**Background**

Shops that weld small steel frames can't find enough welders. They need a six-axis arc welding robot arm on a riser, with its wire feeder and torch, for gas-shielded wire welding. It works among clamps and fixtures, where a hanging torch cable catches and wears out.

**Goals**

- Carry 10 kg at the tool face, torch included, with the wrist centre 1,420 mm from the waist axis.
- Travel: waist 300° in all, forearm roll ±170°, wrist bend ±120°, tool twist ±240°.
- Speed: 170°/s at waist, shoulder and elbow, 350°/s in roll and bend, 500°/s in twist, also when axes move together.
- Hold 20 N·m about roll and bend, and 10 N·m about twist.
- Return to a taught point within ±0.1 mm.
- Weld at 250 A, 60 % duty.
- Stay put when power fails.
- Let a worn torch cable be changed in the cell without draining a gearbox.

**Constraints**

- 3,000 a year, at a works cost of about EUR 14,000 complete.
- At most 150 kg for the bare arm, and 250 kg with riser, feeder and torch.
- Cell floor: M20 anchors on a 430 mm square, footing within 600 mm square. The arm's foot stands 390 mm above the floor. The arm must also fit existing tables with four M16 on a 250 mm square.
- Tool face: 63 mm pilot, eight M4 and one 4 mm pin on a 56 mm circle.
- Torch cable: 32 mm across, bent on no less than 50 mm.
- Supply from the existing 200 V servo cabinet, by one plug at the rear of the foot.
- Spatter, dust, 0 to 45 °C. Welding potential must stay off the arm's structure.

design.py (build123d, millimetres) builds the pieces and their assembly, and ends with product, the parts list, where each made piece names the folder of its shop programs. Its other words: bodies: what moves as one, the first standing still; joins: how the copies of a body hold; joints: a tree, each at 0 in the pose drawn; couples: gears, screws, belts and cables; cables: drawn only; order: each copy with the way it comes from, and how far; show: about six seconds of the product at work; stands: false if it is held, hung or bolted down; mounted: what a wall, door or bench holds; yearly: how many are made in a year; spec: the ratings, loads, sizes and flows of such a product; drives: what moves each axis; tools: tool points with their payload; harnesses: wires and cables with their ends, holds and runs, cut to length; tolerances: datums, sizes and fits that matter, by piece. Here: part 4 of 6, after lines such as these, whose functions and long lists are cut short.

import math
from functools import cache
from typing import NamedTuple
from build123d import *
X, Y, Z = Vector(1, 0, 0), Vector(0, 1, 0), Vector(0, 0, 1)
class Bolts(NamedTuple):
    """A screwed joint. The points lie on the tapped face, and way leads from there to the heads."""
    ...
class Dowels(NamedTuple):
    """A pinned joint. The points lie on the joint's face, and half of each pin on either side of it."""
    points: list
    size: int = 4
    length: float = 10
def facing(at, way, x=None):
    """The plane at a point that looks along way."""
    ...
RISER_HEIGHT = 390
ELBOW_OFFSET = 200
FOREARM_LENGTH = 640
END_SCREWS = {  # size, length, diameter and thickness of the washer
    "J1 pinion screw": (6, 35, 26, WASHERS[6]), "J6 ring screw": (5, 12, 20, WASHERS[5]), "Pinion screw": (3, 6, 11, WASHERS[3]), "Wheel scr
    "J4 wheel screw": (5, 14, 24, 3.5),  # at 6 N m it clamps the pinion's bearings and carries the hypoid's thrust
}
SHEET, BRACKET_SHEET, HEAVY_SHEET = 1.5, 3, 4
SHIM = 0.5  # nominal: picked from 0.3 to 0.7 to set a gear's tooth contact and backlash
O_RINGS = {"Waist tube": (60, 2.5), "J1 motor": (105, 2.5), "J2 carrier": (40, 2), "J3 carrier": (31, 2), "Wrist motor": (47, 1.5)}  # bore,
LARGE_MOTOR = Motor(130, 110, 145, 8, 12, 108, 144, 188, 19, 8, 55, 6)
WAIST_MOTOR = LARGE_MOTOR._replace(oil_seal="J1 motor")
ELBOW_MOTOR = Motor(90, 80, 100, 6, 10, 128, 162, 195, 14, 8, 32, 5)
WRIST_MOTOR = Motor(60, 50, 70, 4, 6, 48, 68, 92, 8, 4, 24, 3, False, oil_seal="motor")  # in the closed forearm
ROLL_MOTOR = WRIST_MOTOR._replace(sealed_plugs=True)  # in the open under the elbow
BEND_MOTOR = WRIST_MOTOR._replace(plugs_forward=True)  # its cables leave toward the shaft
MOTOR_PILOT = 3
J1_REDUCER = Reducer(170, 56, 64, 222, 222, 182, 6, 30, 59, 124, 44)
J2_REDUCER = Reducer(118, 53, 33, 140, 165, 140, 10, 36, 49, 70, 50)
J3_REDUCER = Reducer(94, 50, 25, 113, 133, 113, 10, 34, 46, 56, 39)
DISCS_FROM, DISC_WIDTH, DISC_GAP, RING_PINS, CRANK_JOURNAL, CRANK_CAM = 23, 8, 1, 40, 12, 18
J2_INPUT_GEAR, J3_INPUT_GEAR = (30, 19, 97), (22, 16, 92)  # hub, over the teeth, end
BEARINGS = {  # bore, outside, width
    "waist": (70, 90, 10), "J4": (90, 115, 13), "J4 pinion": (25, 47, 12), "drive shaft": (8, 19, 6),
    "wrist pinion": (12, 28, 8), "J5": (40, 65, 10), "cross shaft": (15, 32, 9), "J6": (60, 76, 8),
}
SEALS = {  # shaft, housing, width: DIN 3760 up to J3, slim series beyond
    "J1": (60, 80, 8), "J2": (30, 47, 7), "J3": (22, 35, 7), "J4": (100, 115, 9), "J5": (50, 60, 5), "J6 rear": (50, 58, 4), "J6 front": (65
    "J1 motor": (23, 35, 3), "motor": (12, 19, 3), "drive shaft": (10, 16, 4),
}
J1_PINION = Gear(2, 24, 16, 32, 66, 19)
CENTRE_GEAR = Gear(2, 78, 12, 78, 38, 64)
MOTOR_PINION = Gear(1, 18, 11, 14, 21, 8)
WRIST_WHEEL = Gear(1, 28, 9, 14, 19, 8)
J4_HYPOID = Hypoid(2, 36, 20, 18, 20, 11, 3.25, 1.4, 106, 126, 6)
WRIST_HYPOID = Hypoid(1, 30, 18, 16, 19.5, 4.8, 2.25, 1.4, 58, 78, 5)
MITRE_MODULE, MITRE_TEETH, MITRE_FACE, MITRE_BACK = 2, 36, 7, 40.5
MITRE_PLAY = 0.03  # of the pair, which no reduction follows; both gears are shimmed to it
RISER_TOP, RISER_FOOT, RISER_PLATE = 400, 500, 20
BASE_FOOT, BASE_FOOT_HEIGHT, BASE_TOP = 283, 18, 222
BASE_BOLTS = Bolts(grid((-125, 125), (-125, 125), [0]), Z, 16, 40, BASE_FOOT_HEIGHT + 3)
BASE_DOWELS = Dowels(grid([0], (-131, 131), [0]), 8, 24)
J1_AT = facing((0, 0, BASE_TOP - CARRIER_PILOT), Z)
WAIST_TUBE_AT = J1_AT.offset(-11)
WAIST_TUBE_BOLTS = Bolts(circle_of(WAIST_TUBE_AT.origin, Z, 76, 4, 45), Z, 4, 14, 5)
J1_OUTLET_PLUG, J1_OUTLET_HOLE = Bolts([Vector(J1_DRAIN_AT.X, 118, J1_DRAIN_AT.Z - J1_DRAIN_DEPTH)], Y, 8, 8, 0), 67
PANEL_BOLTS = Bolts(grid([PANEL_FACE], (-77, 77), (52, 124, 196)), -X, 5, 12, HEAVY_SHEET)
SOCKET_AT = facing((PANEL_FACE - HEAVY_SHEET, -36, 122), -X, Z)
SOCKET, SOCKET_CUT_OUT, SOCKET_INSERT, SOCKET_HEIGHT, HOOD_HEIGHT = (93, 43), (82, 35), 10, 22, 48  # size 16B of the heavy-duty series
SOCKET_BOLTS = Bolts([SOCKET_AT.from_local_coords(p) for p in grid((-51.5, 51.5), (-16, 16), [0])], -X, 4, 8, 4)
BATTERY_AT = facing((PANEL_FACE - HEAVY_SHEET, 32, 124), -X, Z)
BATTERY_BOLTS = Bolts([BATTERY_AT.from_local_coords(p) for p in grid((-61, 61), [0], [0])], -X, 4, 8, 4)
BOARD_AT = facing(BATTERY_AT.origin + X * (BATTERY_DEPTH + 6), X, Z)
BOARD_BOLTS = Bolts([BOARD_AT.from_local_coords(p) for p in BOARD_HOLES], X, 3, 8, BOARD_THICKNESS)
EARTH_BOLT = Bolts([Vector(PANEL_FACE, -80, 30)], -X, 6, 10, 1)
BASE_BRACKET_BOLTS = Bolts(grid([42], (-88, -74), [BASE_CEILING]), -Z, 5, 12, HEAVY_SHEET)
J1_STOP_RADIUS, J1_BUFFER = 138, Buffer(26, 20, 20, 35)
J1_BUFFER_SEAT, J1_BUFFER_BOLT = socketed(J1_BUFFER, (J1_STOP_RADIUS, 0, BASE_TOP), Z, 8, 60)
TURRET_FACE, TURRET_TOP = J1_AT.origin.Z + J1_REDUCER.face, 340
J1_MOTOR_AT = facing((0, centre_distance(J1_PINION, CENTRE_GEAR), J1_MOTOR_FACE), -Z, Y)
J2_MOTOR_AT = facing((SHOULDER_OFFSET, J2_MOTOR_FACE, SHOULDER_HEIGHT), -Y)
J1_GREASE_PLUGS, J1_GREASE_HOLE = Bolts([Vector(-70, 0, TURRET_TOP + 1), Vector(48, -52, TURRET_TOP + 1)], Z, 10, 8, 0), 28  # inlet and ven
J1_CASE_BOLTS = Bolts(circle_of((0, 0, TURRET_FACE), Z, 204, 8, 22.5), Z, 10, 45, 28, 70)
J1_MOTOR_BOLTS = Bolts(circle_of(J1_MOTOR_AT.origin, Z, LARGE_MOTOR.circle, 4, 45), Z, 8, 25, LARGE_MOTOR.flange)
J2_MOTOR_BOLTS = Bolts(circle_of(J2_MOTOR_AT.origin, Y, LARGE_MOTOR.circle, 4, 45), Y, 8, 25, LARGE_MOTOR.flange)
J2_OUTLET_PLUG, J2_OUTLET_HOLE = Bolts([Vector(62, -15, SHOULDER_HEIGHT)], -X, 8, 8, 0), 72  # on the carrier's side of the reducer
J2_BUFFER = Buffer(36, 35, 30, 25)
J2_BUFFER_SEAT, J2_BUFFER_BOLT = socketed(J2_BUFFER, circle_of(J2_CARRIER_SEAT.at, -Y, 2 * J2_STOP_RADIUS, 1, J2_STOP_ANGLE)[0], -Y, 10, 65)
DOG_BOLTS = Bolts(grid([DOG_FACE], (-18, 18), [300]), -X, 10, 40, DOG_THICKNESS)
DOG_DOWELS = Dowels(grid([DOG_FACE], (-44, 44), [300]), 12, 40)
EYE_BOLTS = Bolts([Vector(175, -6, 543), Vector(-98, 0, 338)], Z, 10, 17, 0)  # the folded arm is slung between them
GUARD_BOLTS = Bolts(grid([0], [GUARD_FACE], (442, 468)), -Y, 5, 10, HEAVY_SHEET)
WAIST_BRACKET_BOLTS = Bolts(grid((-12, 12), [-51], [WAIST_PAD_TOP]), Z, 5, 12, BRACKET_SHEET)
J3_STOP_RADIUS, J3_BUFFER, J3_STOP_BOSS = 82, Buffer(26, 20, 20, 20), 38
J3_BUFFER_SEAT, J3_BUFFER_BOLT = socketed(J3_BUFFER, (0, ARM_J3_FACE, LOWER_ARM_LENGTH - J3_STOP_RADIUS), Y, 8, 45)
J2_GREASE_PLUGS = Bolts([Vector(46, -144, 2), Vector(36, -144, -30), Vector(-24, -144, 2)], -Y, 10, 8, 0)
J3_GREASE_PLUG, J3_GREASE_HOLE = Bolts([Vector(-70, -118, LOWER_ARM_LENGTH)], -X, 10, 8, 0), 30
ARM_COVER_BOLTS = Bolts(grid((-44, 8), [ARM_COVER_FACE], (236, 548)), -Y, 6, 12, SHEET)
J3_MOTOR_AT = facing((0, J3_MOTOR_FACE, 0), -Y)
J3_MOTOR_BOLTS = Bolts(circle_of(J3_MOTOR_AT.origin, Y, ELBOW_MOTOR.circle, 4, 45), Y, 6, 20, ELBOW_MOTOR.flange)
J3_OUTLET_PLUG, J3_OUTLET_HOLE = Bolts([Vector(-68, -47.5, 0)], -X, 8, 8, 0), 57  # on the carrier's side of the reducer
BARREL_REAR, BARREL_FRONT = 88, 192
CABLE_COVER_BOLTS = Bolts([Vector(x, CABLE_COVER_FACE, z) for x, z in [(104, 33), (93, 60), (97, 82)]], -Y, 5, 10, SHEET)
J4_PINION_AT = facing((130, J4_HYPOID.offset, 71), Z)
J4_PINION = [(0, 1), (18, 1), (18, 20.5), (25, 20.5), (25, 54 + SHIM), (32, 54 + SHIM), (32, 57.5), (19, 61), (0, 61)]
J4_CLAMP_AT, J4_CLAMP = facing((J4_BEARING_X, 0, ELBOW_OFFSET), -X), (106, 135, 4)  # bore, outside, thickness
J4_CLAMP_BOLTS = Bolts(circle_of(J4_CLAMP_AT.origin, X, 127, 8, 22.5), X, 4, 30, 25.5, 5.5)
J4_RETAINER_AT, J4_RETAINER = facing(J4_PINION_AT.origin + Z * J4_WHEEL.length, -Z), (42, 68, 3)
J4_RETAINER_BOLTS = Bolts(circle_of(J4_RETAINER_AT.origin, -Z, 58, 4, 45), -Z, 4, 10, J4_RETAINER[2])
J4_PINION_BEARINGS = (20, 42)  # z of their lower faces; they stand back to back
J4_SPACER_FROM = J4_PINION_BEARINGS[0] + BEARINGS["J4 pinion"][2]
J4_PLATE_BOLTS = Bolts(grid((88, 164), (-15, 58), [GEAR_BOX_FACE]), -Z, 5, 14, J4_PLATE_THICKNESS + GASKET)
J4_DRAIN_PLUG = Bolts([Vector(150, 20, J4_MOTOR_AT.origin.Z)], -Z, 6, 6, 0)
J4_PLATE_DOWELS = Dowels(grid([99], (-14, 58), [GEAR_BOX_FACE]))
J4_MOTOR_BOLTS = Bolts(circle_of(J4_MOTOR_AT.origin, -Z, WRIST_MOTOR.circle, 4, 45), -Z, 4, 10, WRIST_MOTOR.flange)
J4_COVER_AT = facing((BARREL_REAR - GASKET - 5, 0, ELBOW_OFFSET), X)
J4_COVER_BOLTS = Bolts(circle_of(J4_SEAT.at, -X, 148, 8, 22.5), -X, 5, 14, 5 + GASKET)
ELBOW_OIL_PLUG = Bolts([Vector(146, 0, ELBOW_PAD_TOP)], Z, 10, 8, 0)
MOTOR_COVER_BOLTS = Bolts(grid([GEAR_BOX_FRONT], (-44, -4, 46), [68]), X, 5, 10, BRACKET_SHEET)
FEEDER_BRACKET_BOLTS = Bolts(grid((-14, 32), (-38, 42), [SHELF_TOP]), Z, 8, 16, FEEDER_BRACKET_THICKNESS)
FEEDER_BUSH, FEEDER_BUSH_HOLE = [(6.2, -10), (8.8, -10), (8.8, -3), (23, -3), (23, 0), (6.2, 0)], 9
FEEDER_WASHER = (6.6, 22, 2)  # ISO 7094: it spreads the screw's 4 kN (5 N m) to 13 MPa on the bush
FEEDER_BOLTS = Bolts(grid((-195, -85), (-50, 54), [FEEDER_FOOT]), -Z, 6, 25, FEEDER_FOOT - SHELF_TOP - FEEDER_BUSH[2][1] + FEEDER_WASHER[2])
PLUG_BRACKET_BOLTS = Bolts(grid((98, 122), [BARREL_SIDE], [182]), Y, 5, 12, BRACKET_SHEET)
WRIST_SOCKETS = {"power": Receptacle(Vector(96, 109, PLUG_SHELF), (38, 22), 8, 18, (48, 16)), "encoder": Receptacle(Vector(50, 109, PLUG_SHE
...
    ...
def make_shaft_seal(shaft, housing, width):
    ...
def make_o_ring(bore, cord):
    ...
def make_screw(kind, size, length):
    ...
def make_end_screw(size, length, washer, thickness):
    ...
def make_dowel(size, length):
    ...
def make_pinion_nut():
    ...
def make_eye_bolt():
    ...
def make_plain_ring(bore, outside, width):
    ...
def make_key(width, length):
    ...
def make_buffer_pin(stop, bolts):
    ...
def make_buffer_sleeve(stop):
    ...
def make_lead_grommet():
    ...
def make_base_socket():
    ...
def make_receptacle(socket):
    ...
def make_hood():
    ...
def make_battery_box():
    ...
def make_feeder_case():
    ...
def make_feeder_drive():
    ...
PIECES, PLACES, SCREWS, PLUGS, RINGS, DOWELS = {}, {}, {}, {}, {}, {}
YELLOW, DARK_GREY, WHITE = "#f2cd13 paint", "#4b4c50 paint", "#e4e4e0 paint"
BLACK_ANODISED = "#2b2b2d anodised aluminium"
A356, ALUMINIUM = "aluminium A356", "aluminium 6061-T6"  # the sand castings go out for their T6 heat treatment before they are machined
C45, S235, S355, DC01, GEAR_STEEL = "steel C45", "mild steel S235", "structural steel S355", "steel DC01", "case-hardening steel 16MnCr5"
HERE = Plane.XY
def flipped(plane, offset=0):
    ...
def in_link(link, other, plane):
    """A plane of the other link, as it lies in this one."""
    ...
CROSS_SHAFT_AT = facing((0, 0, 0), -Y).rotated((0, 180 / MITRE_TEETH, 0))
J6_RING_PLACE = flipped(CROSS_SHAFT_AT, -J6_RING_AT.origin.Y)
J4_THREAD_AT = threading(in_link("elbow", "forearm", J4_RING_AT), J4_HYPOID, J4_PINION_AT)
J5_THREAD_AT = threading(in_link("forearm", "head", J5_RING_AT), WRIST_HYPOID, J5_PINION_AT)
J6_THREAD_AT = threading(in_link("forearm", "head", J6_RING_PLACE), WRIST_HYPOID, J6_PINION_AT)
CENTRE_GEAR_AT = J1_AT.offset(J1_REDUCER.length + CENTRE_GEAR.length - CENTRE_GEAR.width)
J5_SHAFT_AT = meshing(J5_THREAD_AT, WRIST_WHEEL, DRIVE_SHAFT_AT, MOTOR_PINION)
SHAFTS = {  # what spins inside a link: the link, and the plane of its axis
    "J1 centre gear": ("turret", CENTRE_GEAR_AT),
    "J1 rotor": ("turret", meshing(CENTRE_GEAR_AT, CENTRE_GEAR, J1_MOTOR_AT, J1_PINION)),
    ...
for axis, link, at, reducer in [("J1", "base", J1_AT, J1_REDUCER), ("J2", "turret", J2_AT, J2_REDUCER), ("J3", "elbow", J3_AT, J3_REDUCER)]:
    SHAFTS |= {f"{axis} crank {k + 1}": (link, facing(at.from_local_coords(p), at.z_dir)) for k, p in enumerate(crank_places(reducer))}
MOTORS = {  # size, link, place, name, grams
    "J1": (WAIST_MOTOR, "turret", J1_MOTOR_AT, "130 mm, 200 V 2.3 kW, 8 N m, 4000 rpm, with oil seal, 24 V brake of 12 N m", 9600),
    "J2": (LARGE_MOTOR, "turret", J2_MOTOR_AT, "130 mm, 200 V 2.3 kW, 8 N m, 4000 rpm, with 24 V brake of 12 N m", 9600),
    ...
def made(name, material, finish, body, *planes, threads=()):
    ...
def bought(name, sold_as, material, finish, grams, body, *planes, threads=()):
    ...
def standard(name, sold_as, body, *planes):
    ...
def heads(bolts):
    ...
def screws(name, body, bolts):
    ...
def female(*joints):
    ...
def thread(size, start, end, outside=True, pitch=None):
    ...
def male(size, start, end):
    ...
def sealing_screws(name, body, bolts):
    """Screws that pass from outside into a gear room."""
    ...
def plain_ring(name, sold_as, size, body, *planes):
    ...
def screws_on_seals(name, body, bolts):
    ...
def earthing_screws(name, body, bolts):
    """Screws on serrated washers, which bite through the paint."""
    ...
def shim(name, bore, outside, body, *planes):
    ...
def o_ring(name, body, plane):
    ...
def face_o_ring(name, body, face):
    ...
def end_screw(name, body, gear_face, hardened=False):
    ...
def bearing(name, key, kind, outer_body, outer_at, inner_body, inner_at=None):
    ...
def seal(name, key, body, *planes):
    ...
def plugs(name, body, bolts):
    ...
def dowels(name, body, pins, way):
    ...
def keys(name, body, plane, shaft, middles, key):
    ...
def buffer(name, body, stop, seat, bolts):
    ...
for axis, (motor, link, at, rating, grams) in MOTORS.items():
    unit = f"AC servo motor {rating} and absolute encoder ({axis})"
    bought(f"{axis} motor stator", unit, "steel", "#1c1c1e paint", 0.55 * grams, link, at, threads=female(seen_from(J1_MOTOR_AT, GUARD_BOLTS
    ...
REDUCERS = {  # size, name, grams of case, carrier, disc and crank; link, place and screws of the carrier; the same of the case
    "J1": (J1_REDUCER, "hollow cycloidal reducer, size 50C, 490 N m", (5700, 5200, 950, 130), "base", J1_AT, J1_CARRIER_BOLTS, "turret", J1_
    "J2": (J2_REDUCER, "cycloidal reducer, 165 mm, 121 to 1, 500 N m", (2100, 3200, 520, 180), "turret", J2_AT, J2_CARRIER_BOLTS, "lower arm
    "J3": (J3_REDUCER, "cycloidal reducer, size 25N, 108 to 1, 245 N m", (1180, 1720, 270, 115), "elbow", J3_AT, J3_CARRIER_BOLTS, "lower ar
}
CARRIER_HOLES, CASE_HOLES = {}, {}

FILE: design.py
for axis, (reducer, unit, grams, link, at, carrier_bolts, case_link, case_at, case_bolts) in REDUCERS.items():
    CARRIER_HOLES[axis], CASE_HOLES[axis] = seen_from(at, carrier_bolts), seen_from(case_at, case_bolts)
    bought(f"{axis} reducer case", unit, "steel", "blackened steel", grams[0], case_link, case_at, threads=female(CASE_HOLES[axis]) * (axis == "J1"))
    bought(f"{axis} reducer carrier", unit, "steel", "blackened steel", grams[1], link, at, threads=female(CARRIER_HOLES[axis]))
    bought(f"{axis} cycloid disc", unit, "steel", "ground steel", grams[2], link, at.offset(DISCS_FROM), at.offset(DISCS_FROM + DISC_WIDTH + DISC_GAP / 2))
    for crank in [f"{axis} crank {k}" for k in (1, 2, 3)]:
        bought(f"{axis} crankshaft", unit, "steel", "ground steel", grams[3], crank, SHAFTS[crank][1])
    O_RINGS[f"{axis} reducer"] = reducer.pilot - 3, 2
    o_ring(f"{axis} reducer", case_link, case_at.offset(reducer.face + 3))
    screws(f"{axis} carrier screw", link, carrier_bolts)
    if axis != "J1":
        screws(f"{axis} case screw", case_link, case_bolts)
        face_o_ring(f"{axis} carrier", link, flipped(at))

# Riser and base
made("Riser foot", S235, WHITE, "base", HERE.offset(-RISER_HEIGHT))
made("Riser column", S235, WHITE, "base", HERE.offset(RISER_PLATE - RISER_HEIGHT))
made("Riser top", S235, WHITE, "base")
made("Base", "cast iron", DARK_GREY, "base")
standard("Base washer", "ISO7089 M16", "base", *heads(BASE_BOLTS._replace(grip=BASE_FOOT_HEIGHT)))
screws("Base screw", "base", BASE_BOLTS)
dowels("Base dowel", "base", BASE_DOWELS, Z)
plugs("J1 outlet plug", "base", J1_OUTLET_PLUG)
made("Waist tube", C45, "steel", "base", WAIST_TUBE_AT)
screws("Waist tube screw", "base", WAIST_TUBE_BOLTS)
o_ring("Waist tube", "base", J1_AT.offset(6))
made("Base bracket", S235, DARK_GREY, "base")
screws("Base bracket screw", "base", BASE_BRACKET_BOLTS)
made("Connector panel", S235, DARK_GREY, "base")
earthing_screws("Panel", "base", PANEL_BOLTS)
CONNECTOR = "heavy-duty connector set 16B, 72 crimp contacts, 10 A 250 V: bulkhead housing with locking levers, hood with two glands"
bought("Base socket", CONNECTOR, "aluminium", "#9a9da2 paint", 320, "base", SOCKET_AT)
bought("Cable hood", CONNECTOR, "aluminium", "#8b8e94 paint", 380, "base", SOCKET_AT.offset(SOCKET_HEIGHT))
screws("Socket screw", "base", SOCKET_BOLTS)
bought("Battery box", "panel battery box with lid and 4 C cells, 6 V", "ABS", "black plastic", 340, "base", BATTERY_AT, threads=female(seen_from(BATTERY_AT, BOARD_BOLTS)))
screws("Battery box screw", "base", BATTERY_BOLTS)
made("Battery board", "FR4", "green", "base", BOARD_AT)
screws("Board screw", "base", BOARD_BOLTS)
earthing_screws("Earth", "base", EARTH_BOLT)
buffer("J1 buffer", "base", J1_BUFFER, J1_BUFFER_SEAT, J1_BUFFER_BOLT)

# Turret
made("Turret", A356, YELLOW, "turret")
screws_on_seals("J1 case", "turret", J1_CASE_BOLTS)
plugs("J1 grease plug", "turret", J1_GREASE_PLUGS)
face_o_ring("J1 motor", "turret", J1_MOTOR_AT.offset(MOTOR_PILOT))
bought("J1 centre gear", REDUCERS["J1"][1], "steel", "ground steel", 1900, "J1 centre gear", CENTRE_GEAR_AT)
bearing("Waist bearing", "waist", "ball bearing 6814,", "turret", [CENTRE_GEAR_AT.offset(CENTRE_GEAR.width + 3)], "J1 centre gear")
bought("Centre gear bearing", REDUCERS["J1"][1], "bearing steel", "ground steel", 140, "base", J1_AT.offset(J1_REDUCER.length - BEARINGS["waist"][2]))
seal("J1 seal", "J1", "turret", facing((0, 0, TURRET_TOP - 1), -Z))
J1_PINION_AT = flipped(SHAFTS["J1 rotor"][1], LARGE_MOTOR.collar + J1_PINION.length)
made("J1 pinion", GEAR_STEEL, "steel", "J1 rotor", J1_PINION_AT)
end_screw("J1 pinion screw", "J1 rotor", J1_PINION_AT)
screws("J1 motor screw", "turret", J1_MOTOR_BOLTS)
bought("J2 input gear", REDUCERS["J2"][1], "steel", "ground steel", 220, "J2 rotor", J2_MOTOR_AT)
screws_on_seals("J2 input gear", "J2 rotor", Bolts([J2_MOTOR_AT.origin], -Y, 6, 55, J2_INPUT_GEAR[2]))
seal("J2 seal", "J2", "turret", J2_MOTOR_AT.offset(13))
screws("J2 motor screw", "turret", J2_MOTOR_BOLTS)
buffer("J2 buffer", "turret", J2_BUFFER, J2_BUFFER_SEAT, J2_BUFFER_BOLT)
made("Stop dog", S355, YELLOW, "turret")
screws("Dog screw", "turret", DOG_BOLTS)
dowels("Dog dowel", "turret", DOG_DOWELS, X)
plugs("J2 outlet plug", "turret", J2_OUTLET_PLUG)
bought("Eye bolt", "eye bolt DIN580 M10, 230 kg, steel C15E, zinc-plated", "steel", "zinc steel", 93, "turret", *heads(EYE_BOLTS), threads=male(EYE_BOLTS.size, 0, -EYE_BOLTS.length))
made("Connector guard", S355, YELLOW, "turret")
earthing_screws("Guard", "turret", GUARD_BOLTS)
made("Waist bracket", S235, YELLOW, "turret")
screws("Waist bracket screw", "turret", WAIST_BRACKET_BOLTS)

# Lower arm
made("Lower arm", A356, YELLOW, "lower arm")
plugs("J2 grease plug", "lower arm", J2_GREASE_PLUGS)
plugs("J3 grease plug", "lower arm", J3_GREASE_PLUG)
buffer("J3 buffer", "lower arm", J3_BUFFER, J3_BUFFER_SEAT, J3_BUFFER_BOLT)
made("Harness cover", DC01, YELLOW, "lower arm")
screws("Harness cover screw", "lower arm", ARM_COVER_BOLTS)

# Elbow
made("Elbow housing", A356, YELLOW, "elbow")
bought("J3 input gear", REDUCERS["J3"][1], "steel", "ground steel", 90, "J3 rotor", J3_MOTOR_AT)
screws_on_seals("J3 input gear", "J3 rotor", Bolts([J3_MOTOR_AT.origin], -Y, 5, 70, J3_INPUT_GEAR[2]))
seal("J3 seal", "J3", "elbow", J3_MOTOR_AT.offset(12))
screws("J3 motor screw", "elbow", J3_MOTOR_BOLTS)
plugs("J3 outlet plug", "elbow", J3_OUTLET_PLUG)
made("Cable cover", DC01, YELLOW, "elbow")
screws("Cable cover screw", "elbow", CABLE_COVER_BOLTS)
bearing("J4 bearing", "J4", "crossed roller bearing", "elbow", [flipped(J4_CLAMP_AT)], "forearm", [flipped(J4_RING_AT)])
made("J4 clamp ring", S235, "blackened steel", "elbow", J4_CLAMP_AT)
sealing_screws("J4 clamp screw", "elbow", J4_CLAMP_BOLTS)
J4_SET = f"hypoid gear set, {J4_HYPOID.teeth} to {J4_HYPOID.starts}, ring {J4_HYPOID.outside} mm, lapped pair"
bought("J4 hypoid pinion", J4_SET, "steel", "ground steel", 230, "J4 pinion", J4_THREAD_AT, threads=female(end_bolt(5, 1, -Z)))
bought("J4 hypoid ring", J4_SET, "steel", "ground steel", 830, "forearm", J4_RING_AT)
shim("J4 gear shim", 90, 100, "forearm", J4_RING_AT)
screws("J4 ring screw", "forearm", J4_RING_BOLTS)
bearing("J4 pinion bearing", "J4 pinion", "angular contact bearing 7005A,", "elbow", [J4_PINION_AT.offset(z) for z in J4_PINION_BEARINGS], "J4 pinion")
made("J4 spacer", C45, "steel", "elbow", J4_PINION_AT.offset(J4_SPACER_FROM))
made("J4 inner spacer", C45, "steel", "J4 pinion", J4_PINION_AT.offset(J4_SPACER_FROM))
shim("J4 pinion shim", 25, 35, "J4 pinion", J4_PINION_AT.offset(54))
made("J4 retainer", S235, "blackened steel", "elbow", J4_RETAINER_AT)
screws("J4 retainer screw", "elbow", J4_RETAINER_BOLTS)
made("J4 wheel", GEAR_STEEL, "steel", "J4 pinion", J4_THREAD_AT)
end_screw("J4 wheel screw", "J4 pinion", J4_PINION_AT, hardened=True)
made("J4 motor plate", ALUMINIUM, YELLOW, "elbow")
made("J4 plate gasket", "card", "grey card", "elbow")
plugs("J4 drain plug", "elbow", J4_DRAIN_PLUG)
dowels("J4 plate dowel", "elbow", J4_PLATE_DOWELS, Z)
screws("J4 plate screw", "elbow", J4_PLATE_BOLTS)
screws("J4 motor screw", "elbow", J4_MOTOR_BOLTS)
seal("J4 seal", "J4", "elbow", facing((BARREL_FRONT - 0.5, 0, ELBOW_OFFSET), -X), J4_COVER_AT.offset(3))
made("J4 rear cover", ALUMINIUM, YELLOW, "elbow", J4_COVER_AT)
made("J4 cover gasket", "card", "grey card", "elbow")
screws("J4 rear cover screw", "elbow", J4_COVER_BOLTS)
plugs("Elbow oil plug", "elbow", ELBOW_OIL_PLUG)
made("J4 motor cover", "aluminium 5052-H32", YELLOW, "elbow")
screws("J4 motor cover screw", "elbow", MOTOR_COVER_BOLTS)
made("Plug bracket", S235, YELLOW, "elbow")
screws("Plug bracket screw", "elbow", PLUG_BRACKET_BOLTS)
bought("Wrist power socket", "Deutsch DT flange receptacle, 12 ways, with sealed end cap for a shrink boot", "PA6-GF30", "grey plastic", 30, "elbow", facing(WRIST_SOCKETS["power"].at, Z))
bought("Wrist encoder socket", "M12 square flange socket, 17 ways, screened, IP67", "zinc", "nickel", 25, "elbow", facing(WRIST_SOCKETS["encoder"].at, Z))
screws("Wrist socket screw", "elbow", WRIST_SOCKET_BOLTS)
made("Feeder bracket", S235, "black paint", "elbow")
screws("Feeder bracket screw", "elbow", FEEDER_BRACKET_BOLTS)
FEEDER = "robotic four-roll wire feeder, 40 V, with gas valve"
bought("Feeder case", FEEDER, "PC", "#b3121b plastic", 900, "elbow")
bought("Feeder drive", FEEDER, "aluminium", "black paint", 5100, "elbow", threads=female(FEEDER_BOLTS))
made("Feeder insulator", "acetal (POM)", "black plastic", "elbow")
FEEDER_SEATS = [head.offset(-FEEDER_WASHER[2]) for head in heads(FEEDER_BOLTS)]
bought("Feeder bush", "insulating shoulder washer M6, 8.8 x 7, flange 23 x 3", "PA6-GF30", "black plastic", 1.8, "elbow", *FEEDER_SEATS)
plain_ring("Feeder washer", "extra large steel washer for M6, {}", FEEDER_WASHER, "elbow", *FEEDER_SEATS)
screws("Feeder screw", "elbow", FEEDER_BOLTS)

# Forearm
made("J4 hub", C45, "steel", "forearm", J4_HUB_AT)
made("J4 sleeve", C45, "steel", "forearm", J4_SLEEVE_AT)
screws("J4 hub screw", "forearm", J4_HUB_BOLTS)
made("J4 liner", "acetal (POM)", "black plastic", "forearm", J4_SLEEVE_AT)
made("Guide tube", "acetal (POM)", "black plastic", "forearm", GUIDE_AT)
made("Forearm", A356, YELLOW, "forearm")
made("Side cover", A356, YELLOW, "forearm")
made("Side cover gasket", "card", "grey card", "forearm")
made("Side cover foam", "foam", "black rubber", "forearm")
screws("Side cover screw", "forearm", SIDE_COVER_BOLTS)
bought("Lead grommet", "rubber membrane grommet for a 40 mm hole, 40 x 32, 4 mm panel", "rubber NBR", "black rubber", 7, "forearm", LEAD_HOLE_AT)
for _, link, at, *_ in [MOTORS[axis] for axis in ("J4", "J5", "J6")]:
    face_o_ring("Wrist motor", link, at.offset(MOTOR_PILOT))
for shaft, name in [("J4 rotor", "Motor pinion"), ("J5 rotor", "Motor pinion"), ("J6 rotor", "Twist pinion")]:
    face = flipped(SHAFTS[shaft][1], WRIST_MOTOR.collar + MOTOR_PINION.length)
    made(name, GEAR_STEEL, "steel", shaft, face)
    end_screw("Pinion screw", shaft, face)
SHAFT_PINION_AT = flipped(J5_SHAFT_AT, DRIVE_SHAFT[-1][1] + 1)
made("Shaft pinion", GEAR_STEEL, "steel", "J5 shaft", SHAFT_PINION_AT)
end_screw("Pinion screw", "J5 shaft", SHAFT_PINION_AT)
for shaft, name in [("J5 shaft", "Wrist wheel"), ("J5 pinion", "Wrist wheel"), ("J6 pinion", "Twist wheel")]:
    made(name, GEAR_STEEL, "steel", shaft, SHAFTS[shaft][1])
    end_screw("Wheel screw", shaft, SHAFTS[shaft][1])
made("Gear case", A356, "aluminium", "forearm")
screws("Gear case screw", "forearm", GEAR_CASE_BOLTS)
dowels("Gear case foot dowel", "forearm", GEAR_CASE_FOOT_DOWELS, Y)
plugs("Gear case plug", "forearm", GEAR_CASE_PLUGS)
made("J5 motor plate", ALUMINIUM, "aluminium", "forearm")
dowels("Gear case dowel", "forearm", GEAR_CASE_DOWELS, X)
screws("J5 motor screw", "forearm", J5_MOTOR_BOLTS)
made("Drive shaft", "alloy steel 42CrMo4", "steel", "J5 shaft", J5_SHAFT_AT)
keys("Drive shaft key", "J5 shaft", J5_SHAFT_AT, 8, DRIVE_SHAFT_KEYS, SMALL_KEY)
bearing("Drive shaft bearing", "drive shaft", "ball bearing 698,", "forearm", [DRIVE_SHAFT_AT.offset(z) for z in (WRIST_WHEEL.length, DRIVE_SHAFT[4][1])], "J5 shaft")
seal("Drive shaft seal", "drive shaft", "forearm", *[facing(seat.at, -seat.way) for seat in (GEAR_CASE_SEAL_SEAT, WRIST_PLATE_SEATS[1])])
made("Wrist plate", ALUMINIUM, YELLOW, "forearm")
screws("J6 motor screw", "forearm", J6_MOTOR_BOLTS)
dowels("Wrist dowel", "forearm", Dowels([(a + b) / 2 for a, b in zip(WRIST_DOWELS.points, WRIST_SEAM_DOWELS.points)], length=20), X)

# Wrist
made("Wrist housing", A356, YELLOW, "forearm")
screws("Wrist screw", "forearm", WRIST_BOLTS)
for axis, at, ring_body, ring_at in [("J5", J5_THREAD_AT, "head", J5_RING_AT), ("J6", J6_THREAD_AT, "J6 cross shaft", J6_RING_PLACE)]:
    unit = f"hypoid gear set, {WRIST_HYPOID.teeth} to {WRIST_HYPOID.starts}, ring {WRIST_HYPOID.outside} mm, lapped pair ({axis})"
    nut_thread, *_, nut_width = PINION_NUT
    bought(f"{axis} hypoid pinion", unit, "steel", "ground steel", 135, f"{axis} pinion", at, threads=female(end_bolt(3, 1, -Z)) + male(nut_thread, PINION_BEARINGS[0] + 1.5, WRIST_WHEEL.length))
    bought(f"{axis} hypoid ring", unit, "steel", "ground steel", 190, ring_body, ring_at)
    bearing(f"{axis} pinion bearing", "wrist pinion", "angular contact bearing 7001A,", "forearm", [at.offset(z) for z in PINION_BEARINGS], f"{axis} pinion")
    made("Wrist spacer", C45, "steel", "forearm", at.offset(SPACER_FROM))
    made("Wrist inner spacer", C45, "steel", f"{axis} pinion", at.offset(SPACER_FROM))
    shim("Wrist pinion shim", 12, 18, f"{axis} pinion", at.offset(PINION_SHOULDER))
    bought("Pinion nut", "lock nut KM1, M12x1, DIN 981", "steel", "steel", 7, f"{axis} pinion", flipped(at, PINION_BEARINGS[0]), threads=thread(nut_thread, Vector(), Z * nut_width, outside=False))
shim("J5 gear shim", 40, 50, "head", J5_RING_AT)
end_screw("J6 ring screw", "J6 cross shaft", flipped(CROSS_SHAFT_AT, CROSS_END))
made("Wrist retainer", S355, "blackened steel", "forearm")
screws("Wrist retainer screw", "forearm", WRIST_RETAINER_BOLTS)
bearing("J5 bearing", "J5", "crossed roller bearing", "forearm", [flipped(J5_CLAMP_AT)], "head", [flipped(J5_RING_AT)])
made("J5 clamp ring", S235, "blackened steel", "forearm", J5_CLAMP_AT)
sealing_screws("J5 clamp screw", "forearm", J5_CLAMP_BOLTS)
seal("J5 seal", "J5", "forearm", facing((FOREARM_LENGTH, WRIST_INNER - 0.3, 0), -Y))
made("Wrist cover", A356, YELLOW, "forearm")
made("Wrist cover gasket", "card", "grey card", "forearm")
screws("Wrist cover screw", "forearm", WRIST_COVER_BOLTS)
made("Cross shaft support", ALUMINIUM, "aluminium", "forearm", SUPPORT_AT)
sealing_screws("Support screw", "forearm", SUPPORT_BOLTS)
plugs("Wrist oil plug", "forearm", WRIST_OIL_PLUG)
plugs("Wrist drain plug", "forearm", WRIST_DRAIN_PLUG)

# Head and flange
made("J5 hub", C45, YELLOW, "head", J5_HUB_AT)
screws("J5 ring screw", "head", J5_RING_BOLTS)
dowels("J5 ring dowel", "head", J5_RING_DOWELS, Y)
made("Wrist head", A356, YELLOW, "head")
screws("Head screw", "head", HEAD_BOLTS)
for plug in HEAD_PLUGS:
    plugs("Head plug", "head", plug)
MITRE_SET = f"mitre gear set, module {MITRE_MODULE}, {MITRE_TEETH} teeth, lapped pair with {MITRE_PLAY} mm backlash"
bought("Cross shaft mitre gear", MITRE_SET, "steel", "ground steel", 290, "J6 cross shaft", SHAFTS["J6 cross shaft"][1], threads=female(end_bolt(5, CROSS_END - 1, Z)))
keys("Cross shaft key", "J6 cross shaft", SHAFTS["J6 cross shaft"][1], 15, [CROSS_KEY_Z], CROSS_KEY)
bought("Flange mitre gear", MITRE_SET + ", bore 54", "steel", "ground steel", 260, "flange", facing((0, 0, 0), X))
shim("Flange gear shim", 54.2, 64, "flange", FLANGE_SHIM_AT)
bearing("Cross shaft bearing", "cross shaft", "ball bearing 6002,", "head", [J5_HUB_AT], "J6 cross shaft")
bearing("Support bearing", "cross shaft", "ball bearing 6002,", "forearm", [in_link("forearm", "head", CROSS_BEARING_AT)], "J6 cross shaft", [CROSS_BEARING_AT])
CROSS_SPACER_AT = J5_HUB_AT.offset(BEARINGS["cross shaft"][2])
made("Cross shaft spacer", C45, "steel", "J6 cross shaft", CROSS_SPACER_AT)
shim("Cross shaft shim", 15, 18, "J6 cross shaft", J5_HUB_AT.offset(-SHIM), CROSS_SPACER_AT.offset(CROSS_SPACER[2][1]))
made("J6 housing", ALUMINIUM, BLACK_ANODISED, "head", J6_HOUSING_AT)
made("J6 cap", ALUMINIUM, BLACK_ANODISED, "head", J6_CAP_AT)
screws("J6 screw", "head", J6_BOLTS)
bearing("J6 bearing", "J6", "crossed roller bearing", "head", [flipped(J6_CAP_AT)], "flange")
seal("J6 rear seal", "J6 rear", "head", facing((HEAD_FRONT - J6_SEAT.steps[1][1], 0, 0), X))
seal("J6 front seal", "J6 front", "head", flipped(J6_CAP_AT, 16.5))
made("Tool flange", "alloy steel 42CrMo4", "steel", "flange", SPINDLE_AT, threads=thread(SPINDLE_THREAD[0], Z * SPINDLE[3][1], Z * SPINDLE_RELIEF[1], pitch=SPINDLE_THREAD[1]))
keys("Flange key", "flange", SPINDLE_AT, 54, [SPINDLE_KEY_Z], SPINDLE_KEY)
made("Flange nut", C45, "steel", "flange", facing(X * MITRE_HUB_FACE, -X), threads=thread(SPINDLE_THREAD[0], Vector(), Z * FLANGE_NUT[2][1], outside=False, pitch=SPINDLE_THREAD[1]))
made("Bell mouth", ALUMINIUM, BLACK_ANODISED, "head", BELL_AT)
screws("Bell mouth screw", "head", BELL_BOLTS)

# Torch
made("Torch adapter", ALUMINIUM, "#2f6fae anodised aluminium", "flange", ADAPTER_AT)
screws("Tool screw", "flange", TOOL_BOLTS)
dowels("Tool dowel", "flange", TOOL_DOWEL, X)
made("Torch mount", ALUMINIUM, "polished aluminium", "flange", MOUNT_AT)
screws("Mount screw", "flange", MOUNT_BOLTS)
dowels("Mount dowel", "flange", MOUNT_DOWEL, X)
MOUNT_PLUG_WAY = MOUNT_AT.from_local_coords(MOUNT_PLUG.way) - MOUNT_AT.origin
plugs("Mount plug", "flange", MOUNT_PLUG._replace(points=[MOUNT_AT.from_local_coords(p) for p in MOUNT_PLUG.points], way=MOUNT_PLUG_WAY))
made("Insulating bush", "phenolic laminate", "#2f6fae paint", "flange", NOSE_AT)
dowels("Bush dowel", "flange", BUSH_DOWEL, X)
made("Neck plug", "brass C360", "brass", "flange", NOSE_AT)
SWIVEL = "rotary power connector M12x1, 350 A, crimped to the torch cable, with jacket boot"
bought("Swivel stud", SWIVEL, "brass", "brass", 32, "flange", NOSE_AT, threads=male(SWIVEL_STUD[5][0], SWIVEL_STUD[5][1], SWIVEL_STUD[6][1]))
bought("Swivel barrel", SWIVEL, "copper", "copper", 95, "flange", NOSE_AT)
bought("Swivel boot", SWIVEL, "PA6", "black plastic", 14, "flange", NOSE_AT)
made("Neck collar", "phenolic laminate", "#2f6fae paint", "flange", NOSE_AT)

screws("Collar screw", "flange", NECK_BOLTS)
SWAN_NECK, NECK_PLACE = f"robot MIG swan neck, {NECK_ANGLE} degrees, 300 A, insulated, with tip holder and wire liner", facing(NECK_AT.origin, Z)
bought("Torch neck", SWAN_NECK, "brass", "brass", 85, "flange", NECK_PLACE, threads=thread(NECK_D, NECK_TIP - NECK_WAY * (NOZZLE_THREAD + 2), NECK_TIP, pitch=1))
bought("Neck insulation", SWAN_NECK, "PTFE", "white plastic", 10, "flange", NECK_PLACE)
bought("Neck conductor", SWAN_NECK, "copper", "copper", 97, "flange", NECK_PLACE, threads=thread(NECK_CONDUCTOR, X * (NECK_ROOTS["insulation"] - NECK_SHOULDER[1]), X * NECK_ROOTS["conductor"]))
bought("Neck liner", SWAN_NECK, "spring steel", "steel", 18, "flange", NECK_PLACE)
bought("Tip holder", SWAN_NECK, "brass", "brass", 12, "flange", NOZZLE_AT, threads=thread(6, Z * 22, Z * TIP_SEAT, outside=False))
bought("Contact tip", "MIG contact tip M6 for 1.2 mm wire", "copper", "copper", 9, "flange", NOZZLE_AT, threads=male(6, 22, TIP_SEAT + 1))
bought("Gas nozzle", "MIG gas nozzle, 13 mm, M16x1", "brass", "brass", 55, "flange", NOZZLE_AT, threads=thread(NECK_D, -Z * NOZZLE_THREAD, Vector(), outside=False, pitch=1))

# Harness clips
for name, (link, bore, at) in CLIPS.items():
    bought(f"{name.capitalize()} clip", f"P-clip {bore} mm, band {CLIP_WIDTH} wide, rubber-lined steel, M5", "steel", "black rubber", 6 + bore / 2, link, at)
    screws(f"{name.capitalize()} clip screw", link, CLIP_BOLTS[name])
standard("Waist clip nut", "ISO7040 M5", "turret", flipped(CLIPS["waist"][2], -BRACKET_SHEET))


def spots(name):
    return [location for _, location in PLACES[name]]


def screw(name):
    return make_screw("ISO4762", SCREWS[name].size, SCREWS[name].length)


if __name__ == "__main__":
    assembly = Compound(children=[
        spots("J1 motor stator")[0] * make_motor_stator(WAIST_MOTOR),  # J1 motor stator-1
        spots("J1 motor brake")[0] * make_motor_brake(WAIST_MOTOR),  # J1 motor brake-1
        spots("J1 motor encoder")[0] * make_motor_encoder(WAIST_MOTOR),  # J1 motor encoder-1
        spots("J1 motor rotor")[0] * make_motor_rotor(WAIST_MOTOR),  # J1 motor rotor-1
        spots("J1 motor seal")[0] * make_shaft_seal(*SEALS["J1 motor"]),  # J1 motor seal-1
        spots("J2 motor stator")[0] * make_motor_stator(LARGE_MOTOR),  # J2 motor stator-1
        spots("J2 motor brake")[0] * make_motor_brake(LARGE_MOTOR),  # J2 motor brake-1
        spots("J2 motor encoder")[0] * make_motor_encoder(LARGE_MOTOR),  # J2 motor encoder-1
        spots("J2 motor rotor")[0] * make_motor_rotor(LARGE_MOTOR),  # J2 motor rotor-1
        spots("J3 motor stator")[0] * make_motor_stator(ELBOW_MOTOR),  # J3 motor stator-1
        spots("J3 motor brake")[0] * make_motor_brake(ELBOW_MOTOR),  # J3 motor brake-1
        spots("J3 motor encoder")[0] * make_motor_encoder(ELBOW_MOTOR),  # J3 motor encoder-1
        spots("J3 motor rotor")[0] * make_motor_rotor(ELBOW_MOTOR),  # J3 motor rotor-1
        spots("J4 motor stator")[0] * make_motor_stator(ROLL_MOTOR),  # J4 motor stator-1
        spots("J4 motor brake")[0] * make_motor_brake(ROLL_MOTOR),  # J4 motor brake-1
        spots("J4 motor encoder")[0] * make_motor_encoder(ROLL_MOTOR),  # J4 motor encoder-1
        spots("J4 motor rotor")[0] * make_motor_rotor(ROLL_MOTOR),  # J4 motor rotor-1
        spots("J4 motor seal")[0] * make_shaft_seal(*SEALS["motor"]),  # J4 motor seal-1
        spots("J5 motor stator")[0] * make_motor_stator(BEND_MOTOR),  # J5 motor stator-1
        spots("J5 motor brake")[0] * make_motor_brake(BEND_MOTOR),  # J5 motor brake-1
        spots("J5 motor encoder")[0] * make_motor_encoder(BEND_MOTOR),  # J5 motor encoder-1
        spots("J5 motor rotor")[0] * make_motor_rotor(BEND_MOTOR),  # J5 motor rotor-1
        spots("J5 motor seal")[0] * make_shaft_seal(*SEALS["motor"]),  # J5 motor seal-1
        spots("J6 motor stator")[0] * make_motor_stator(WRIST_MOTOR),  # J6 motor stator-1
        spots("J6 motor brake")[0] * make_motor_brake(WRIST_MOTOR),  # J6 motor brake-1
        spots("J6 motor encoder")[0] * make_motor_encoder(WRIST_MOTOR),  # J6 motor encoder-1
        spots("J6 motor rotor")[0] * make_motor_rotor(WRIST_MOTOR),  # J6 motor rotor-1
        spots("J6 motor seal")[0] * make_shaft_seal(*SEALS["motor"]),  # J6 motor seal-1
        spots("J1 reducer case")[0] * make_reducer_case(J1_REDUCER, CASE_HOLES["J1"]),  # J1 reducer case-1
        spots("J1 reducer carrier")[0] * make_reducer_carrier(J1_REDUCER, CARRIER_HOLES["J1"]),  # J1 reducer carrier-1
        *[spot * make_cycloid_disc(J1_REDUCER) for spot in spots("J1 cycloid disc")],  # J1 cycloid disc
        *[spot * make_crankshaft(J1_REDUCER) for spot in spots("J1 crankshaft")],  # J1 crankshaft
        spots("J1 reducer O-ring")[0] * make_o_ring(*O_RINGS["J1 reducer"]),  # J1 reducer O-ring-1
        *[spot * screw("J1 carrier screw") for spot in spots("J1 carrier screw")],  # J1 carrier screw
        spots("J2 reducer case")[0] * make_reducer_case(J2_REDUCER, CASE_HOLES["J2"]),  # J2 reducer case-1
        spots("J2 reducer carrier")[0] * make_reducer_carrier(J2_REDUCER, CARRIER_HOLES["J2"]),  # J2 reducer carrier-1
        *[spot * make_cycloid_disc(J2_REDUCER) for spot in spots("J2 cycloid disc")],  # J2 cycloid disc
        *[spot * make_crankshaft(J2_REDUCER) for spot in spots("J2 crankshaft")],  # J2 crankshaft
        spots("J2 reducer O-ring")[0] * make_o_ring(*O_RINGS["J2 reducer"]),  # J2 reducer O-ring-1
        *[spot * screw("J2 carrier screw") for spot in spots("J2 carrier screw")],  # J2 carrier screw
        *[spot * screw("J2 case screw") for spot in spots("J2 case screw")],  # J2 case screw
        spots("J2 carrier O-ring")[0] * make_o_ring(*O_RINGS["J2 carrier"]),  # J2 carrier O-ring-1
        spots("J3 reducer case")[0] * make_reducer_case(J3_REDUCER, CASE_HOLES["J3"]),  # J3 reducer case-1
        spots("J3 reducer carrier")[0] * make_reducer_carrier(J3_REDUCER, CARRIER_HOLES["J3"]),  # J3 reducer carrier-1
        *[spot * make_cycloid_disc(J3_REDUCER) for spot in spots("J3 cycloid disc")],  # J3 cycloid disc
        *[spot * make_crankshaft(J3_REDUCER) for spot in spots("J3 crankshaft")],  # J3 crankshaft
        spots("J3 reducer O-ring")[0] * make_o_ring(*O_RINGS["J3 reducer"]),  # J3 reducer O-ring-1
        *[spot * screw("J3 carrier screw") for spot in spots("J3 carrier screw")],  # J3 carrier screw
        *[spot * screw("J3 case screw") for spot in spots("J3 case screw")],  # J3 case screw
        spots("J3 carrier O-ring")[0] * make_o_ring(*O_RINGS["J3 carrier"]),  # J3 carrier O-ring-1
        spots("Riser foot")[0] * make_riser_foot(),  # Riser foot-1
        spots("Riser column")[0] * make_riser_column(),  # Riser column-1
        spots("Riser top")[0] * make_riser_top(),  # Riser top-1
        spots("Base")[0] * make_base(),  # Base-1
        *[spot * make_plain_ring(17, 30, 3) for spot in spots("Base washer")],  # Base washer
        *[spot * screw("Base screw") for spot in spots("Base screw")],  # Base screw
        *[spot * make_dowel(*DOWELS["Base dowel"]) for spot in spots("Base dowel")],  # Base dowel
        spots("J1 outlet plug")[0] * make_screw("plug", *PLUGS["J1 outlet plug"]),  # J1 outlet plug-1
        spots("Waist tube")[0] * make_waist_tube(),  # Waist tube-1
        *[spot * screw("Waist tube screw") for spot in spots("Waist tube screw")],  # Waist tube screw
        spots("Waist tube O-ring")[0] * make_o_ring(*O_RINGS["Waist tube"]),  # Waist tube O-ring-1
        spots("Base bracket")[0] * make_base_bracket(),  # Base bracket-1
        *[spot * screw("Base bracket screw") for spot in spots("Base bracket screw")],  # Base bracket screw
        spots("Connector panel")[0] * make_connector_panel(),  # Connector panel-1
        *[spot * make_plain_ring(*RINGS["Panel washer"]) for spot in spots("Panel washer")],  # Panel washer
        *[spot * screw("Panel screw") for spot in spots("Panel screw")],  # Panel screw
        spots("Base socket")[0] * make_base_socket(),  # Base socket-1
        spots("Cable hood")[0] * make_hood(),  # Cable hood-1
        *[spot * screw("Socket screw") for spot in spots("Socket screw")],  # Socket screw
        spots("Battery box")[0] * make_battery_box(),  # Battery box-1
        *[spot * screw("Battery box screw") for spot in spots("Battery box screw")],  # Battery box screw
        spots("Battery board")[0] * make_battery_board(),  # Battery board-1
        *[spot * screw("Board screw") for spot in spots("Board screw")],  # Board screw
        spots("Earth washer")[0] * make_plain_ring(*RINGS["Earth washer"]),  # Earth washer-1
        spots("Earth screw")[0] * screw("Earth screw"),  # Earth screw-1
        spots("J1 buffer pin")[0] * make_buffer_pin(J1_BUFFER, J1_BUFFER_BOLT),  # J1 buffer pin-1
        spots("J1 buffer")[0] * make_buffer_sleeve(J1_BUFFER),  # J1 buffer-1
        spots("J1 buffer screw")[0] * screw("J1 buffer screw"),  # J1 buffer screw-1
        spots("Turret")[0] * make_turret(),  # Turret-1
        *[spot * make_plain_ring(*RINGS["J1 case sealing washer"]) for spot in spots("J1 case sealing washer")],  # J1 case sealing washer
        *[spot * screw("J1 case screw") for spot in spots("J1 case screw")],  # J1 case screw
        *[spot * make_screw("plug", *PLUGS["J1 grease plug"]) for spot in spots("J1 grease plug")],  # J1 grease plug
        spots("J1 motor O-ring")[0] * make_o_ring(*O_RINGS["J1 motor"]),  # J1 motor O-ring-1
        spots("J1 centre gear")[0] * make_centre_gear(),  # J1 centre gear-1
        spots("Waist bearing outer ring")[0] * make_bearing_ring(BEARINGS["waist"], outer=True),  # Waist bearing outer ring-1
        spots("Waist bearing inner ring")[0] * make_bearing_ring(BEARINGS["waist"], outer=False),  # Waist bearing inner ring-1
        spots("Centre gear bearing")[0] * make_plain_ring(*BEARINGS["waist"]),  # Centre gear bearing-1
        spots("J1 seal")[0] * make_shaft_seal(*SEALS["J1"]),  # J1 seal-1
        spots("J1 pinion")[0] * make_j1_pinion(),  # J1 pinion-1
        spots("J1 pinion screw")[0] * make_end_screw(*END_SCREWS["J1 pinion screw"]),  # J1 pinion screw-1
        *[spot * screw("J1 motor screw") for spot in spots("J1 motor screw")],  # J1 motor screw
        spots("J2 input gear")[0] * make_input_gear(LARGE_MOTOR, *J2_INPUT_GEAR),  # J2 input gear-1
        spots("J2 input gear sealing washer")[0] * make_plain_ring(*RINGS["J2 input gear sealing washer"]),  # J2 input gear sealing washer-1
        spots("J2 input gear screw")[0] * screw("J2 input gear screw"),  # J2 input gear screw-1
        spots("J2 seal")[0] * make_shaft_seal(*SEALS["J2"]),  # J2 seal-1
        *[spot * screw("J2 motor screw") for spot in spots("J2 motor screw")],  # J2 motor screw
        spots("J2 buffer pin")[0] * make_buffer_pin(J2_BUFFER, J2_BUFFER_BOLT),  # J2 buffer pin-1
        spots("J2 buffer")[0] * make_buffer_sleeve(J2_BUFFER),  # J2 buffer-1
        spots("J2 buffer screw")[0] * screw("J2 buffer screw"),  # J2 buffer screw-1
        spots("Stop dog")[0] * make_stop_dog(),  # Stop dog-1
        *[spot * screw("Dog screw") for spot in spots("Dog screw")],  # Dog screw
        *[spot * make_dowel(*DOWELS["Dog dowel"]) for spot in spots("Dog dowel")],  # Dog dowel
        spots("J2 outlet plug")[0] * make_screw("plug", *PLUGS["J2 outlet plug"]),  # J2 outlet plug-1
        *[spot * make_eye_bolt() for spot in spots("Eye bolt")],  # Eye bolt
        spots("Connector guard")[0] * make_connector_guard(),  # Connector guard-1
        *[spot * make_plain_ring(*RINGS["Guard washer"]) for spot in spots("Guard washer")],  # Guard washer
        *[spot * screw("Guard screw") for spot in spots("Guard screw")],  # Guard screw
        spots("Waist bracket")[0] * make_waist_bracket(),  # Waist bracket-1
        *[spot * screw("Waist bracket screw") for spot in spots("Waist bracket screw")],  # Waist bracket screw
        spots("Lower arm")[0] * make_lower_arm(),  # Lower arm-1
        *[spot * make_screw("plug", *PLUGS["J2 grease plug"]) for spot in spots("J2 grease plug")],  # J2 grease plug
        *[spot * make_screw("plug", *PLUGS["J3 grease plug"]) for spot in spots("J3 grease plug")],  # J3 grease plug
        spots("J3 buffer pin")[0] * make_buffer_pin(J3_BUFFER, J3_BUFFER_BOLT),  # J3 buffer pin-1
        spots("J3 buffer")[0] * make_buffer_sleeve(J3_BUFFER),  # J3 buffer-1
        spots("J3 buffer screw")[0] * screw("J3 buffer screw"),  # J3 buffer screw-1
        spots("Harness cover")[0] * make_harness_cover(),  # Harness cover-1
        *[spot * screw("Harness cover screw") for spot in spots("Harness cover screw")],  # Harness cover screw
        spots("Elbow housing")[0] * make_elbow_housing(),  # Elbow housing-1
        spots("J3 input gear")[0] * make_input_gear(ELBOW_MOTOR, *J3_INPUT_GEAR),  # J3 input gear-1
        spots("J3 input gear sealing washer")[0] * make_plain_ring(*RINGS["J3 input gear sealing washer"]),  # J3 input gear sealing washer-1
        spots("J3 input gear screw")[0] * screw("J3 input gear screw"),  # J3 input gear screw-1
        spots("J3 seal")[0] * make_shaft_seal(*SEALS["J3"]),  # J3 seal-1
        *[spot * screw("J3 motor screw") for spot in spots("J3 motor screw")],  # J3 motor screw
        spots("J3 outlet plug")[0] * make_screw("plug", *PLUGS["J3 outlet plug"]),  # J3 outlet plug-1
        spots("Cable cover")[0] * make_cable_cover(),  # Cable cover-1
        *[spot * screw("Cable cover screw") for spot in spots("Cable cover screw")],  # Cable cover screw
        spots("J4 bearing outer ring")[0] * make_bearing_ring(BEARINGS["J4"], outer=True, rollers=True),  # J4 bearing outer ring-1
        spots("J4 bearing inner ring")[0] * make_bearing_ring(BEARINGS["J4"], outer=False, rollers=True),  # J4 bearing inner ring-1
        spots("J4 clamp ring")[0] * make_j4_clamp_ring(),  # J4 clamp ring-1
        *[spot * screw("J4 clamp screw") for spot in spots("J4 clamp screw")],  # J4 clamp screw
        spots("J4 hypoid pinion")[0] * make_hypoid_pinion(J4_PINION, J4_HYPOID, 5),  # J4 hypoid pinion-1
        spots("J4 hypoid ring")[0] * make_hypoid_ring(J4_RING, J4_ROOTS, J4_HYPOID, [seen_from(J4_RING_AT, bolts) for bolts in (J4_HUB_BOLTS, J4_RING_BOLTS)]),  # J4 hypoid ring-1
        spots("J4 gear shim")[0] * make_plain_ring(*RINGS["J4 gear shim"]),  # J4 gear shim-1
        *[spot * screw("J4 ring screw") for spot in spots("J4 ring screw")],  # J4 ring screw
        *[spot * make_bearing_ring(BEARINGS["J4 pinion"], outer=True) for spot in spots("J4 pinion bearing outer ring")],  # J4 pinion bearing outer ring
        *[spot * make_bearing_ring(BEARINGS["J4 pinion"], outer=False) for spot in spots("J4 pinion bearing inner ring")],  # J4 pinion bearing inner ring
        spots("J4 spacer")[0] * make_j4_spacer(),  # J4 spacer-1
        spots("J4 inner spacer")[0] * make_j4_inner_spacer(),  # J4 inner spacer-1
        spots("J4 pinion shim")[0] * make_plain_ring(*RINGS["J4 pinion shim"]),  # J4 pinion shim-1
        spots("J4 retainer")[0] * make_j4_retainer(),  # J4 retainer-1
        *[spot * screw("J4 retainer screw") for spot in spots("J4 retainer screw")],  # J4 retainer screw
        spots("J4 wheel")[0] * make_j4_wheel(),  # J4 wheel-1
        spots("J4 wheel screw")[0] * make_end_screw(*END_SCREWS["J4 wheel screw"]),  # J4 wheel screw-1
        spots("J4 motor plate")[0] * make_j4_motor_plate(),  # J4 motor plate-1
        spots("J4 plate gasket")[0] * make_j4_plate_gasket(),  # J4 plate gasket-1
        spots("J4 drain plug")[0] * make_screw("plug", *PLUGS["J4 drain plug"]),  # J4 drain plug-1
        *[spot * make_dowel(*DOWELS["J4 plate dowel"]) for spot in spots("J4 plate dowel")],  # J4 plate dowel
        *[spot * screw("J4 plate screw") for spot in spots("J4 plate screw")],  # J4 plate screw
        *[spot * screw("J4 motor screw") for spot in spots("J4 motor screw")],  # J4 motor screw
        *[spot * make_shaft_seal(*SEALS["J4"]) for spot in spots("J4 seal")],  # J4 seal
        spots("J4 rear cover")[0] * make_j4_rear_cover(),  # J4 rear cover-1
        spots("J4 cover gasket")[0] * make_j4_cover_gasket(),  # J4 cover gasket-1
        *[spot * screw("J4 rear cover screw") for spot in spots("J4 rear cover screw")],  # J4 rear cover screw
        spots("Elbow oil plug")[0] * make_screw("plug", *PLUGS["Elbow oil plug"]),  # Elbow oil plug-1
        spots("J4 motor cover")[0] * make_j4_motor_cover(),  # J4 motor cover-1
        *[spot * screw("J4 motor cover screw") for spot in spots("J4 motor cover screw")],  # J4 motor cover screw
        spots("Plug bracket")[0] * make_plug_bracket(),  # Plug bracket-1
        *[spot * screw("Plug bracket screw") for spot in spots("Plug bracket screw")],  # Plug bracket screw
        spots("Wrist power socket")[0] * make_receptacle(WRIST_SOCKETS["power"]),  # Wrist power socket-1
        spots("Wrist encoder socket")[0] * make_receptacle(WRIST_SOCKETS["encoder"]),  # Wrist encoder socket-1
        *[spot * screw("Wrist socket screw") for spot in spots("Wrist socket screw")],  # Wrist socket screw
        spots("Feeder bracket")[0] * make_feeder_bracket(),  # Feeder bracket-1
        *[spot * screw("Feeder bracket screw") for spot in spots("Feeder bracket screw")],  # Feeder bracket screw
        spots("Feeder case")[0] * make_feeder_case(),  # Feeder case-1
        spots("Feeder drive")[0] * make_feeder_drive(),  # Feeder drive-1
        spots("Feeder insulator")[0] * make_feeder_insulator(),  # Feeder insulator-1
        *[spot * turned_piece(FEEDER_BUSH) for spot in spots("Feeder bush")],  # Feeder bush
        *[spot * make_plain_ring(*RINGS["Feeder washer"]) for spot in spots("Feeder washer")],  # Feeder washer
        *[spot * screw("Feeder screw") for spot in spots("Feeder screw")],  # Feeder screw
        spots("J4 hub")[0] * make_j4_hub(),  # J4 hub-1
        spots("J4 sleeve")[0] * make_j4_sleeve(),  # J4 sleeve-1
        *[spot * screw("J4 hub screw") for spot in spots("J4 hub screw")],  # J4 hub screw
        spots("J4 liner")[0] * make_j4_liner(),  # J4 liner-1
        spots("Guide tube")[0] * make_guide_tube(),  # Guide tube-1
        spots("Forearm")[0] * make_forearm(),  # Forearm-1
        spots("Side cover")[0] * make_side_cover(),  # Side cover-1
        spots("Side cover gasket")[0] * make_side_cover_gasket(),  # Side cover gasket-1
        spots("Side cover foam")[0] * make_side_cover_foam(),  # Side cover foam-1
        *[spot * screw("Side cover screw") for spot in spots("Side cover screw")],  # Side cover screw
        spots("Lead grommet")[0] * make_lead_grommet(),  # Lead grommet-1

        *[spot * make_o_ring(*O_RINGS["Wrist motor"]) for spot in spots("Wrist motor O-ring")],  # Wrist motor O-ring
        *[spot * make_motor_pinion() for spot in spots("Motor pinion")],  # Motor pinion
        spots("Twist pinion")[0] * make_twist_pinion(),  # Twist pinion-1
        spots("Shaft pinion")[0] * make_shaft_pinion(),  # Shaft pinion-1
        *[spot * make_end_screw(*END_SCREWS["Pinion screw"]) for spot in spots("Pinion screw")],  # Pinion screw
        *[spot * make_wrist_wheel() for spot in spots("Wrist wheel")],  # Wrist wheel
        spots("Twist wheel")[0] * make_twist_wheel(),  # Twist wheel-1
        *[spot * make_end_screw(*END_SCREWS["Wheel screw"]) for spot in spots("Wheel screw")],  # Wheel screw
        spots("Gear case")[0] * make_gear_case(),  # Gear case-1
        *[spot * screw("Gear case screw") for spot in spots("Gear case screw")],  # Gear case screw
        *[spot * make_dowel(*DOWELS["Gear case foot dowel"]) for spot in spots("Gear case foot dowel")],  # Gear case foot dowel
        *[spot * make_screw("plug", *PLUGS["Gear case plug"]) for spot in spots("Gear case plug")],  # Gear case plug
        spots("J5 motor plate")[0] * make_j5_motor_plate(),  # J5 motor plate-1
        *[spot * make_dowel(*DOWELS["Gear case dowel"]) for spot in spots("Gear case dowel")],  # Gear case dowel
        *[spot * screw("J5 motor screw") for spot in spots("J5 motor screw")],  # J5 motor screw
        spots("Drive shaft")[0] * make_drive_shaft(),  # Drive shaft-1
        *[spot * make_key(*SMALL_KEY) for spot in spots("Drive shaft key")],  # Drive shaft key
        *[spot * make_bearing_ring(BEARINGS["drive shaft"], outer=True) for spot in spots("Drive shaft bearing outer ring")],  # Drive shaft bearing outer ring
        *[spot * make_bearing_ring(BEARINGS["drive shaft"], outer=False) for spot in spots("Drive shaft bearing inner ring")],  # Drive shaft bearing inner ring
        *[spot * make_shaft_seal(*SEALS["drive shaft"]) for spot in spots("Drive shaft seal")],  # Drive shaft seal
        spots("Wrist plate")[0] * make_wrist_plate(),  # Wrist plate-1
        *[spot * screw("J6 motor screw") for spot in spots("J6 motor screw")],  # J6 motor screw
        *[spot * make_dowel(*DOWELS["Wrist dowel"]) for spot in spots("Wrist dowel")],  # Wrist dowel
        spots("Wrist housing")[0] * make_wrist_housing(),  # Wrist housing-1
        *[spot * screw("Wrist screw") for spot in spots("Wrist screw")],  # Wrist screw
        spots("J5 hypoid pinion")[0] * make_hypoid_pinion(WRIST_PINION, WRIST_HYPOID, 3),  # J5 hypoid pinion-1
        spots("J5 hypoid ring")[0] * make_hypoid_ring(J5_RING, J5_ROOTS, WRIST_HYPOID, [seen_from(J5_RING_AT, J5_RING_BOLTS)], seen_from(J5_RING_AT, J5_RING_DOWELS)),  # J5 hypoid ring-1
        *[spot * make_bearing_ring(BEARINGS["wrist pinion"], outer=True) for spot in spots("J5 pinion bearing outer ring")],  # J5 pinion bearing outer ring
        *[spot * make_bearing_ring(BEARINGS["wrist pinion"], outer=False) for spot in spots("J5 pinion bearing inner ring")],  # J5 pinion bearing inner ring
        *[spot * make_wrist_spacer() for spot in spots("Wrist spacer")],  # Wrist spacer
        *[spot * make_wrist_inner_spacer() for spot in spots("Wrist inner spacer")],  # Wrist inner spacer
        *[spot * make_plain_ring(*RINGS["Wrist pinion shim"]) for spot in spots("Wrist pinion shim")],  # Wrist pinion shim
        *[spot * make_pinion_nut() for spot in spots("Pinion nut")],  # Pinion nut
        spots("J6 hypoid pinion")[0] * make_hypoid_pinion(WRIST_PINION, WRIST_HYPOID, 3),  # J6 hypoid pinion-1
        spots("J6 hypoid ring")[0] * make_hypoid_ring(J6_RING, J6_ROOTS, WRIST_HYPOID),  # J6 hypoid ring-1
        *[spot * make_bearing_ring(BEARINGS["wrist pinion"], outer=True) for spot in spots("J6 pinion bearing outer ring")],  # J6 pinion bearing outer ring
        *[spot * make_bearing_ring(BEARINGS["wrist pinion"], outer=False) for spot in spots("J6 pinion bearing inner ring")],  # J6 pinion bearing inner ring
        spots("J5 gear shim")[0] * make_plain_ring(*RINGS["J5 gear shim"]),  # J5 gear shim-1
        spots("J6 ring screw")[0] * make_end_screw(*END_SCREWS["J6 ring screw"]),  # J6 ring screw-1
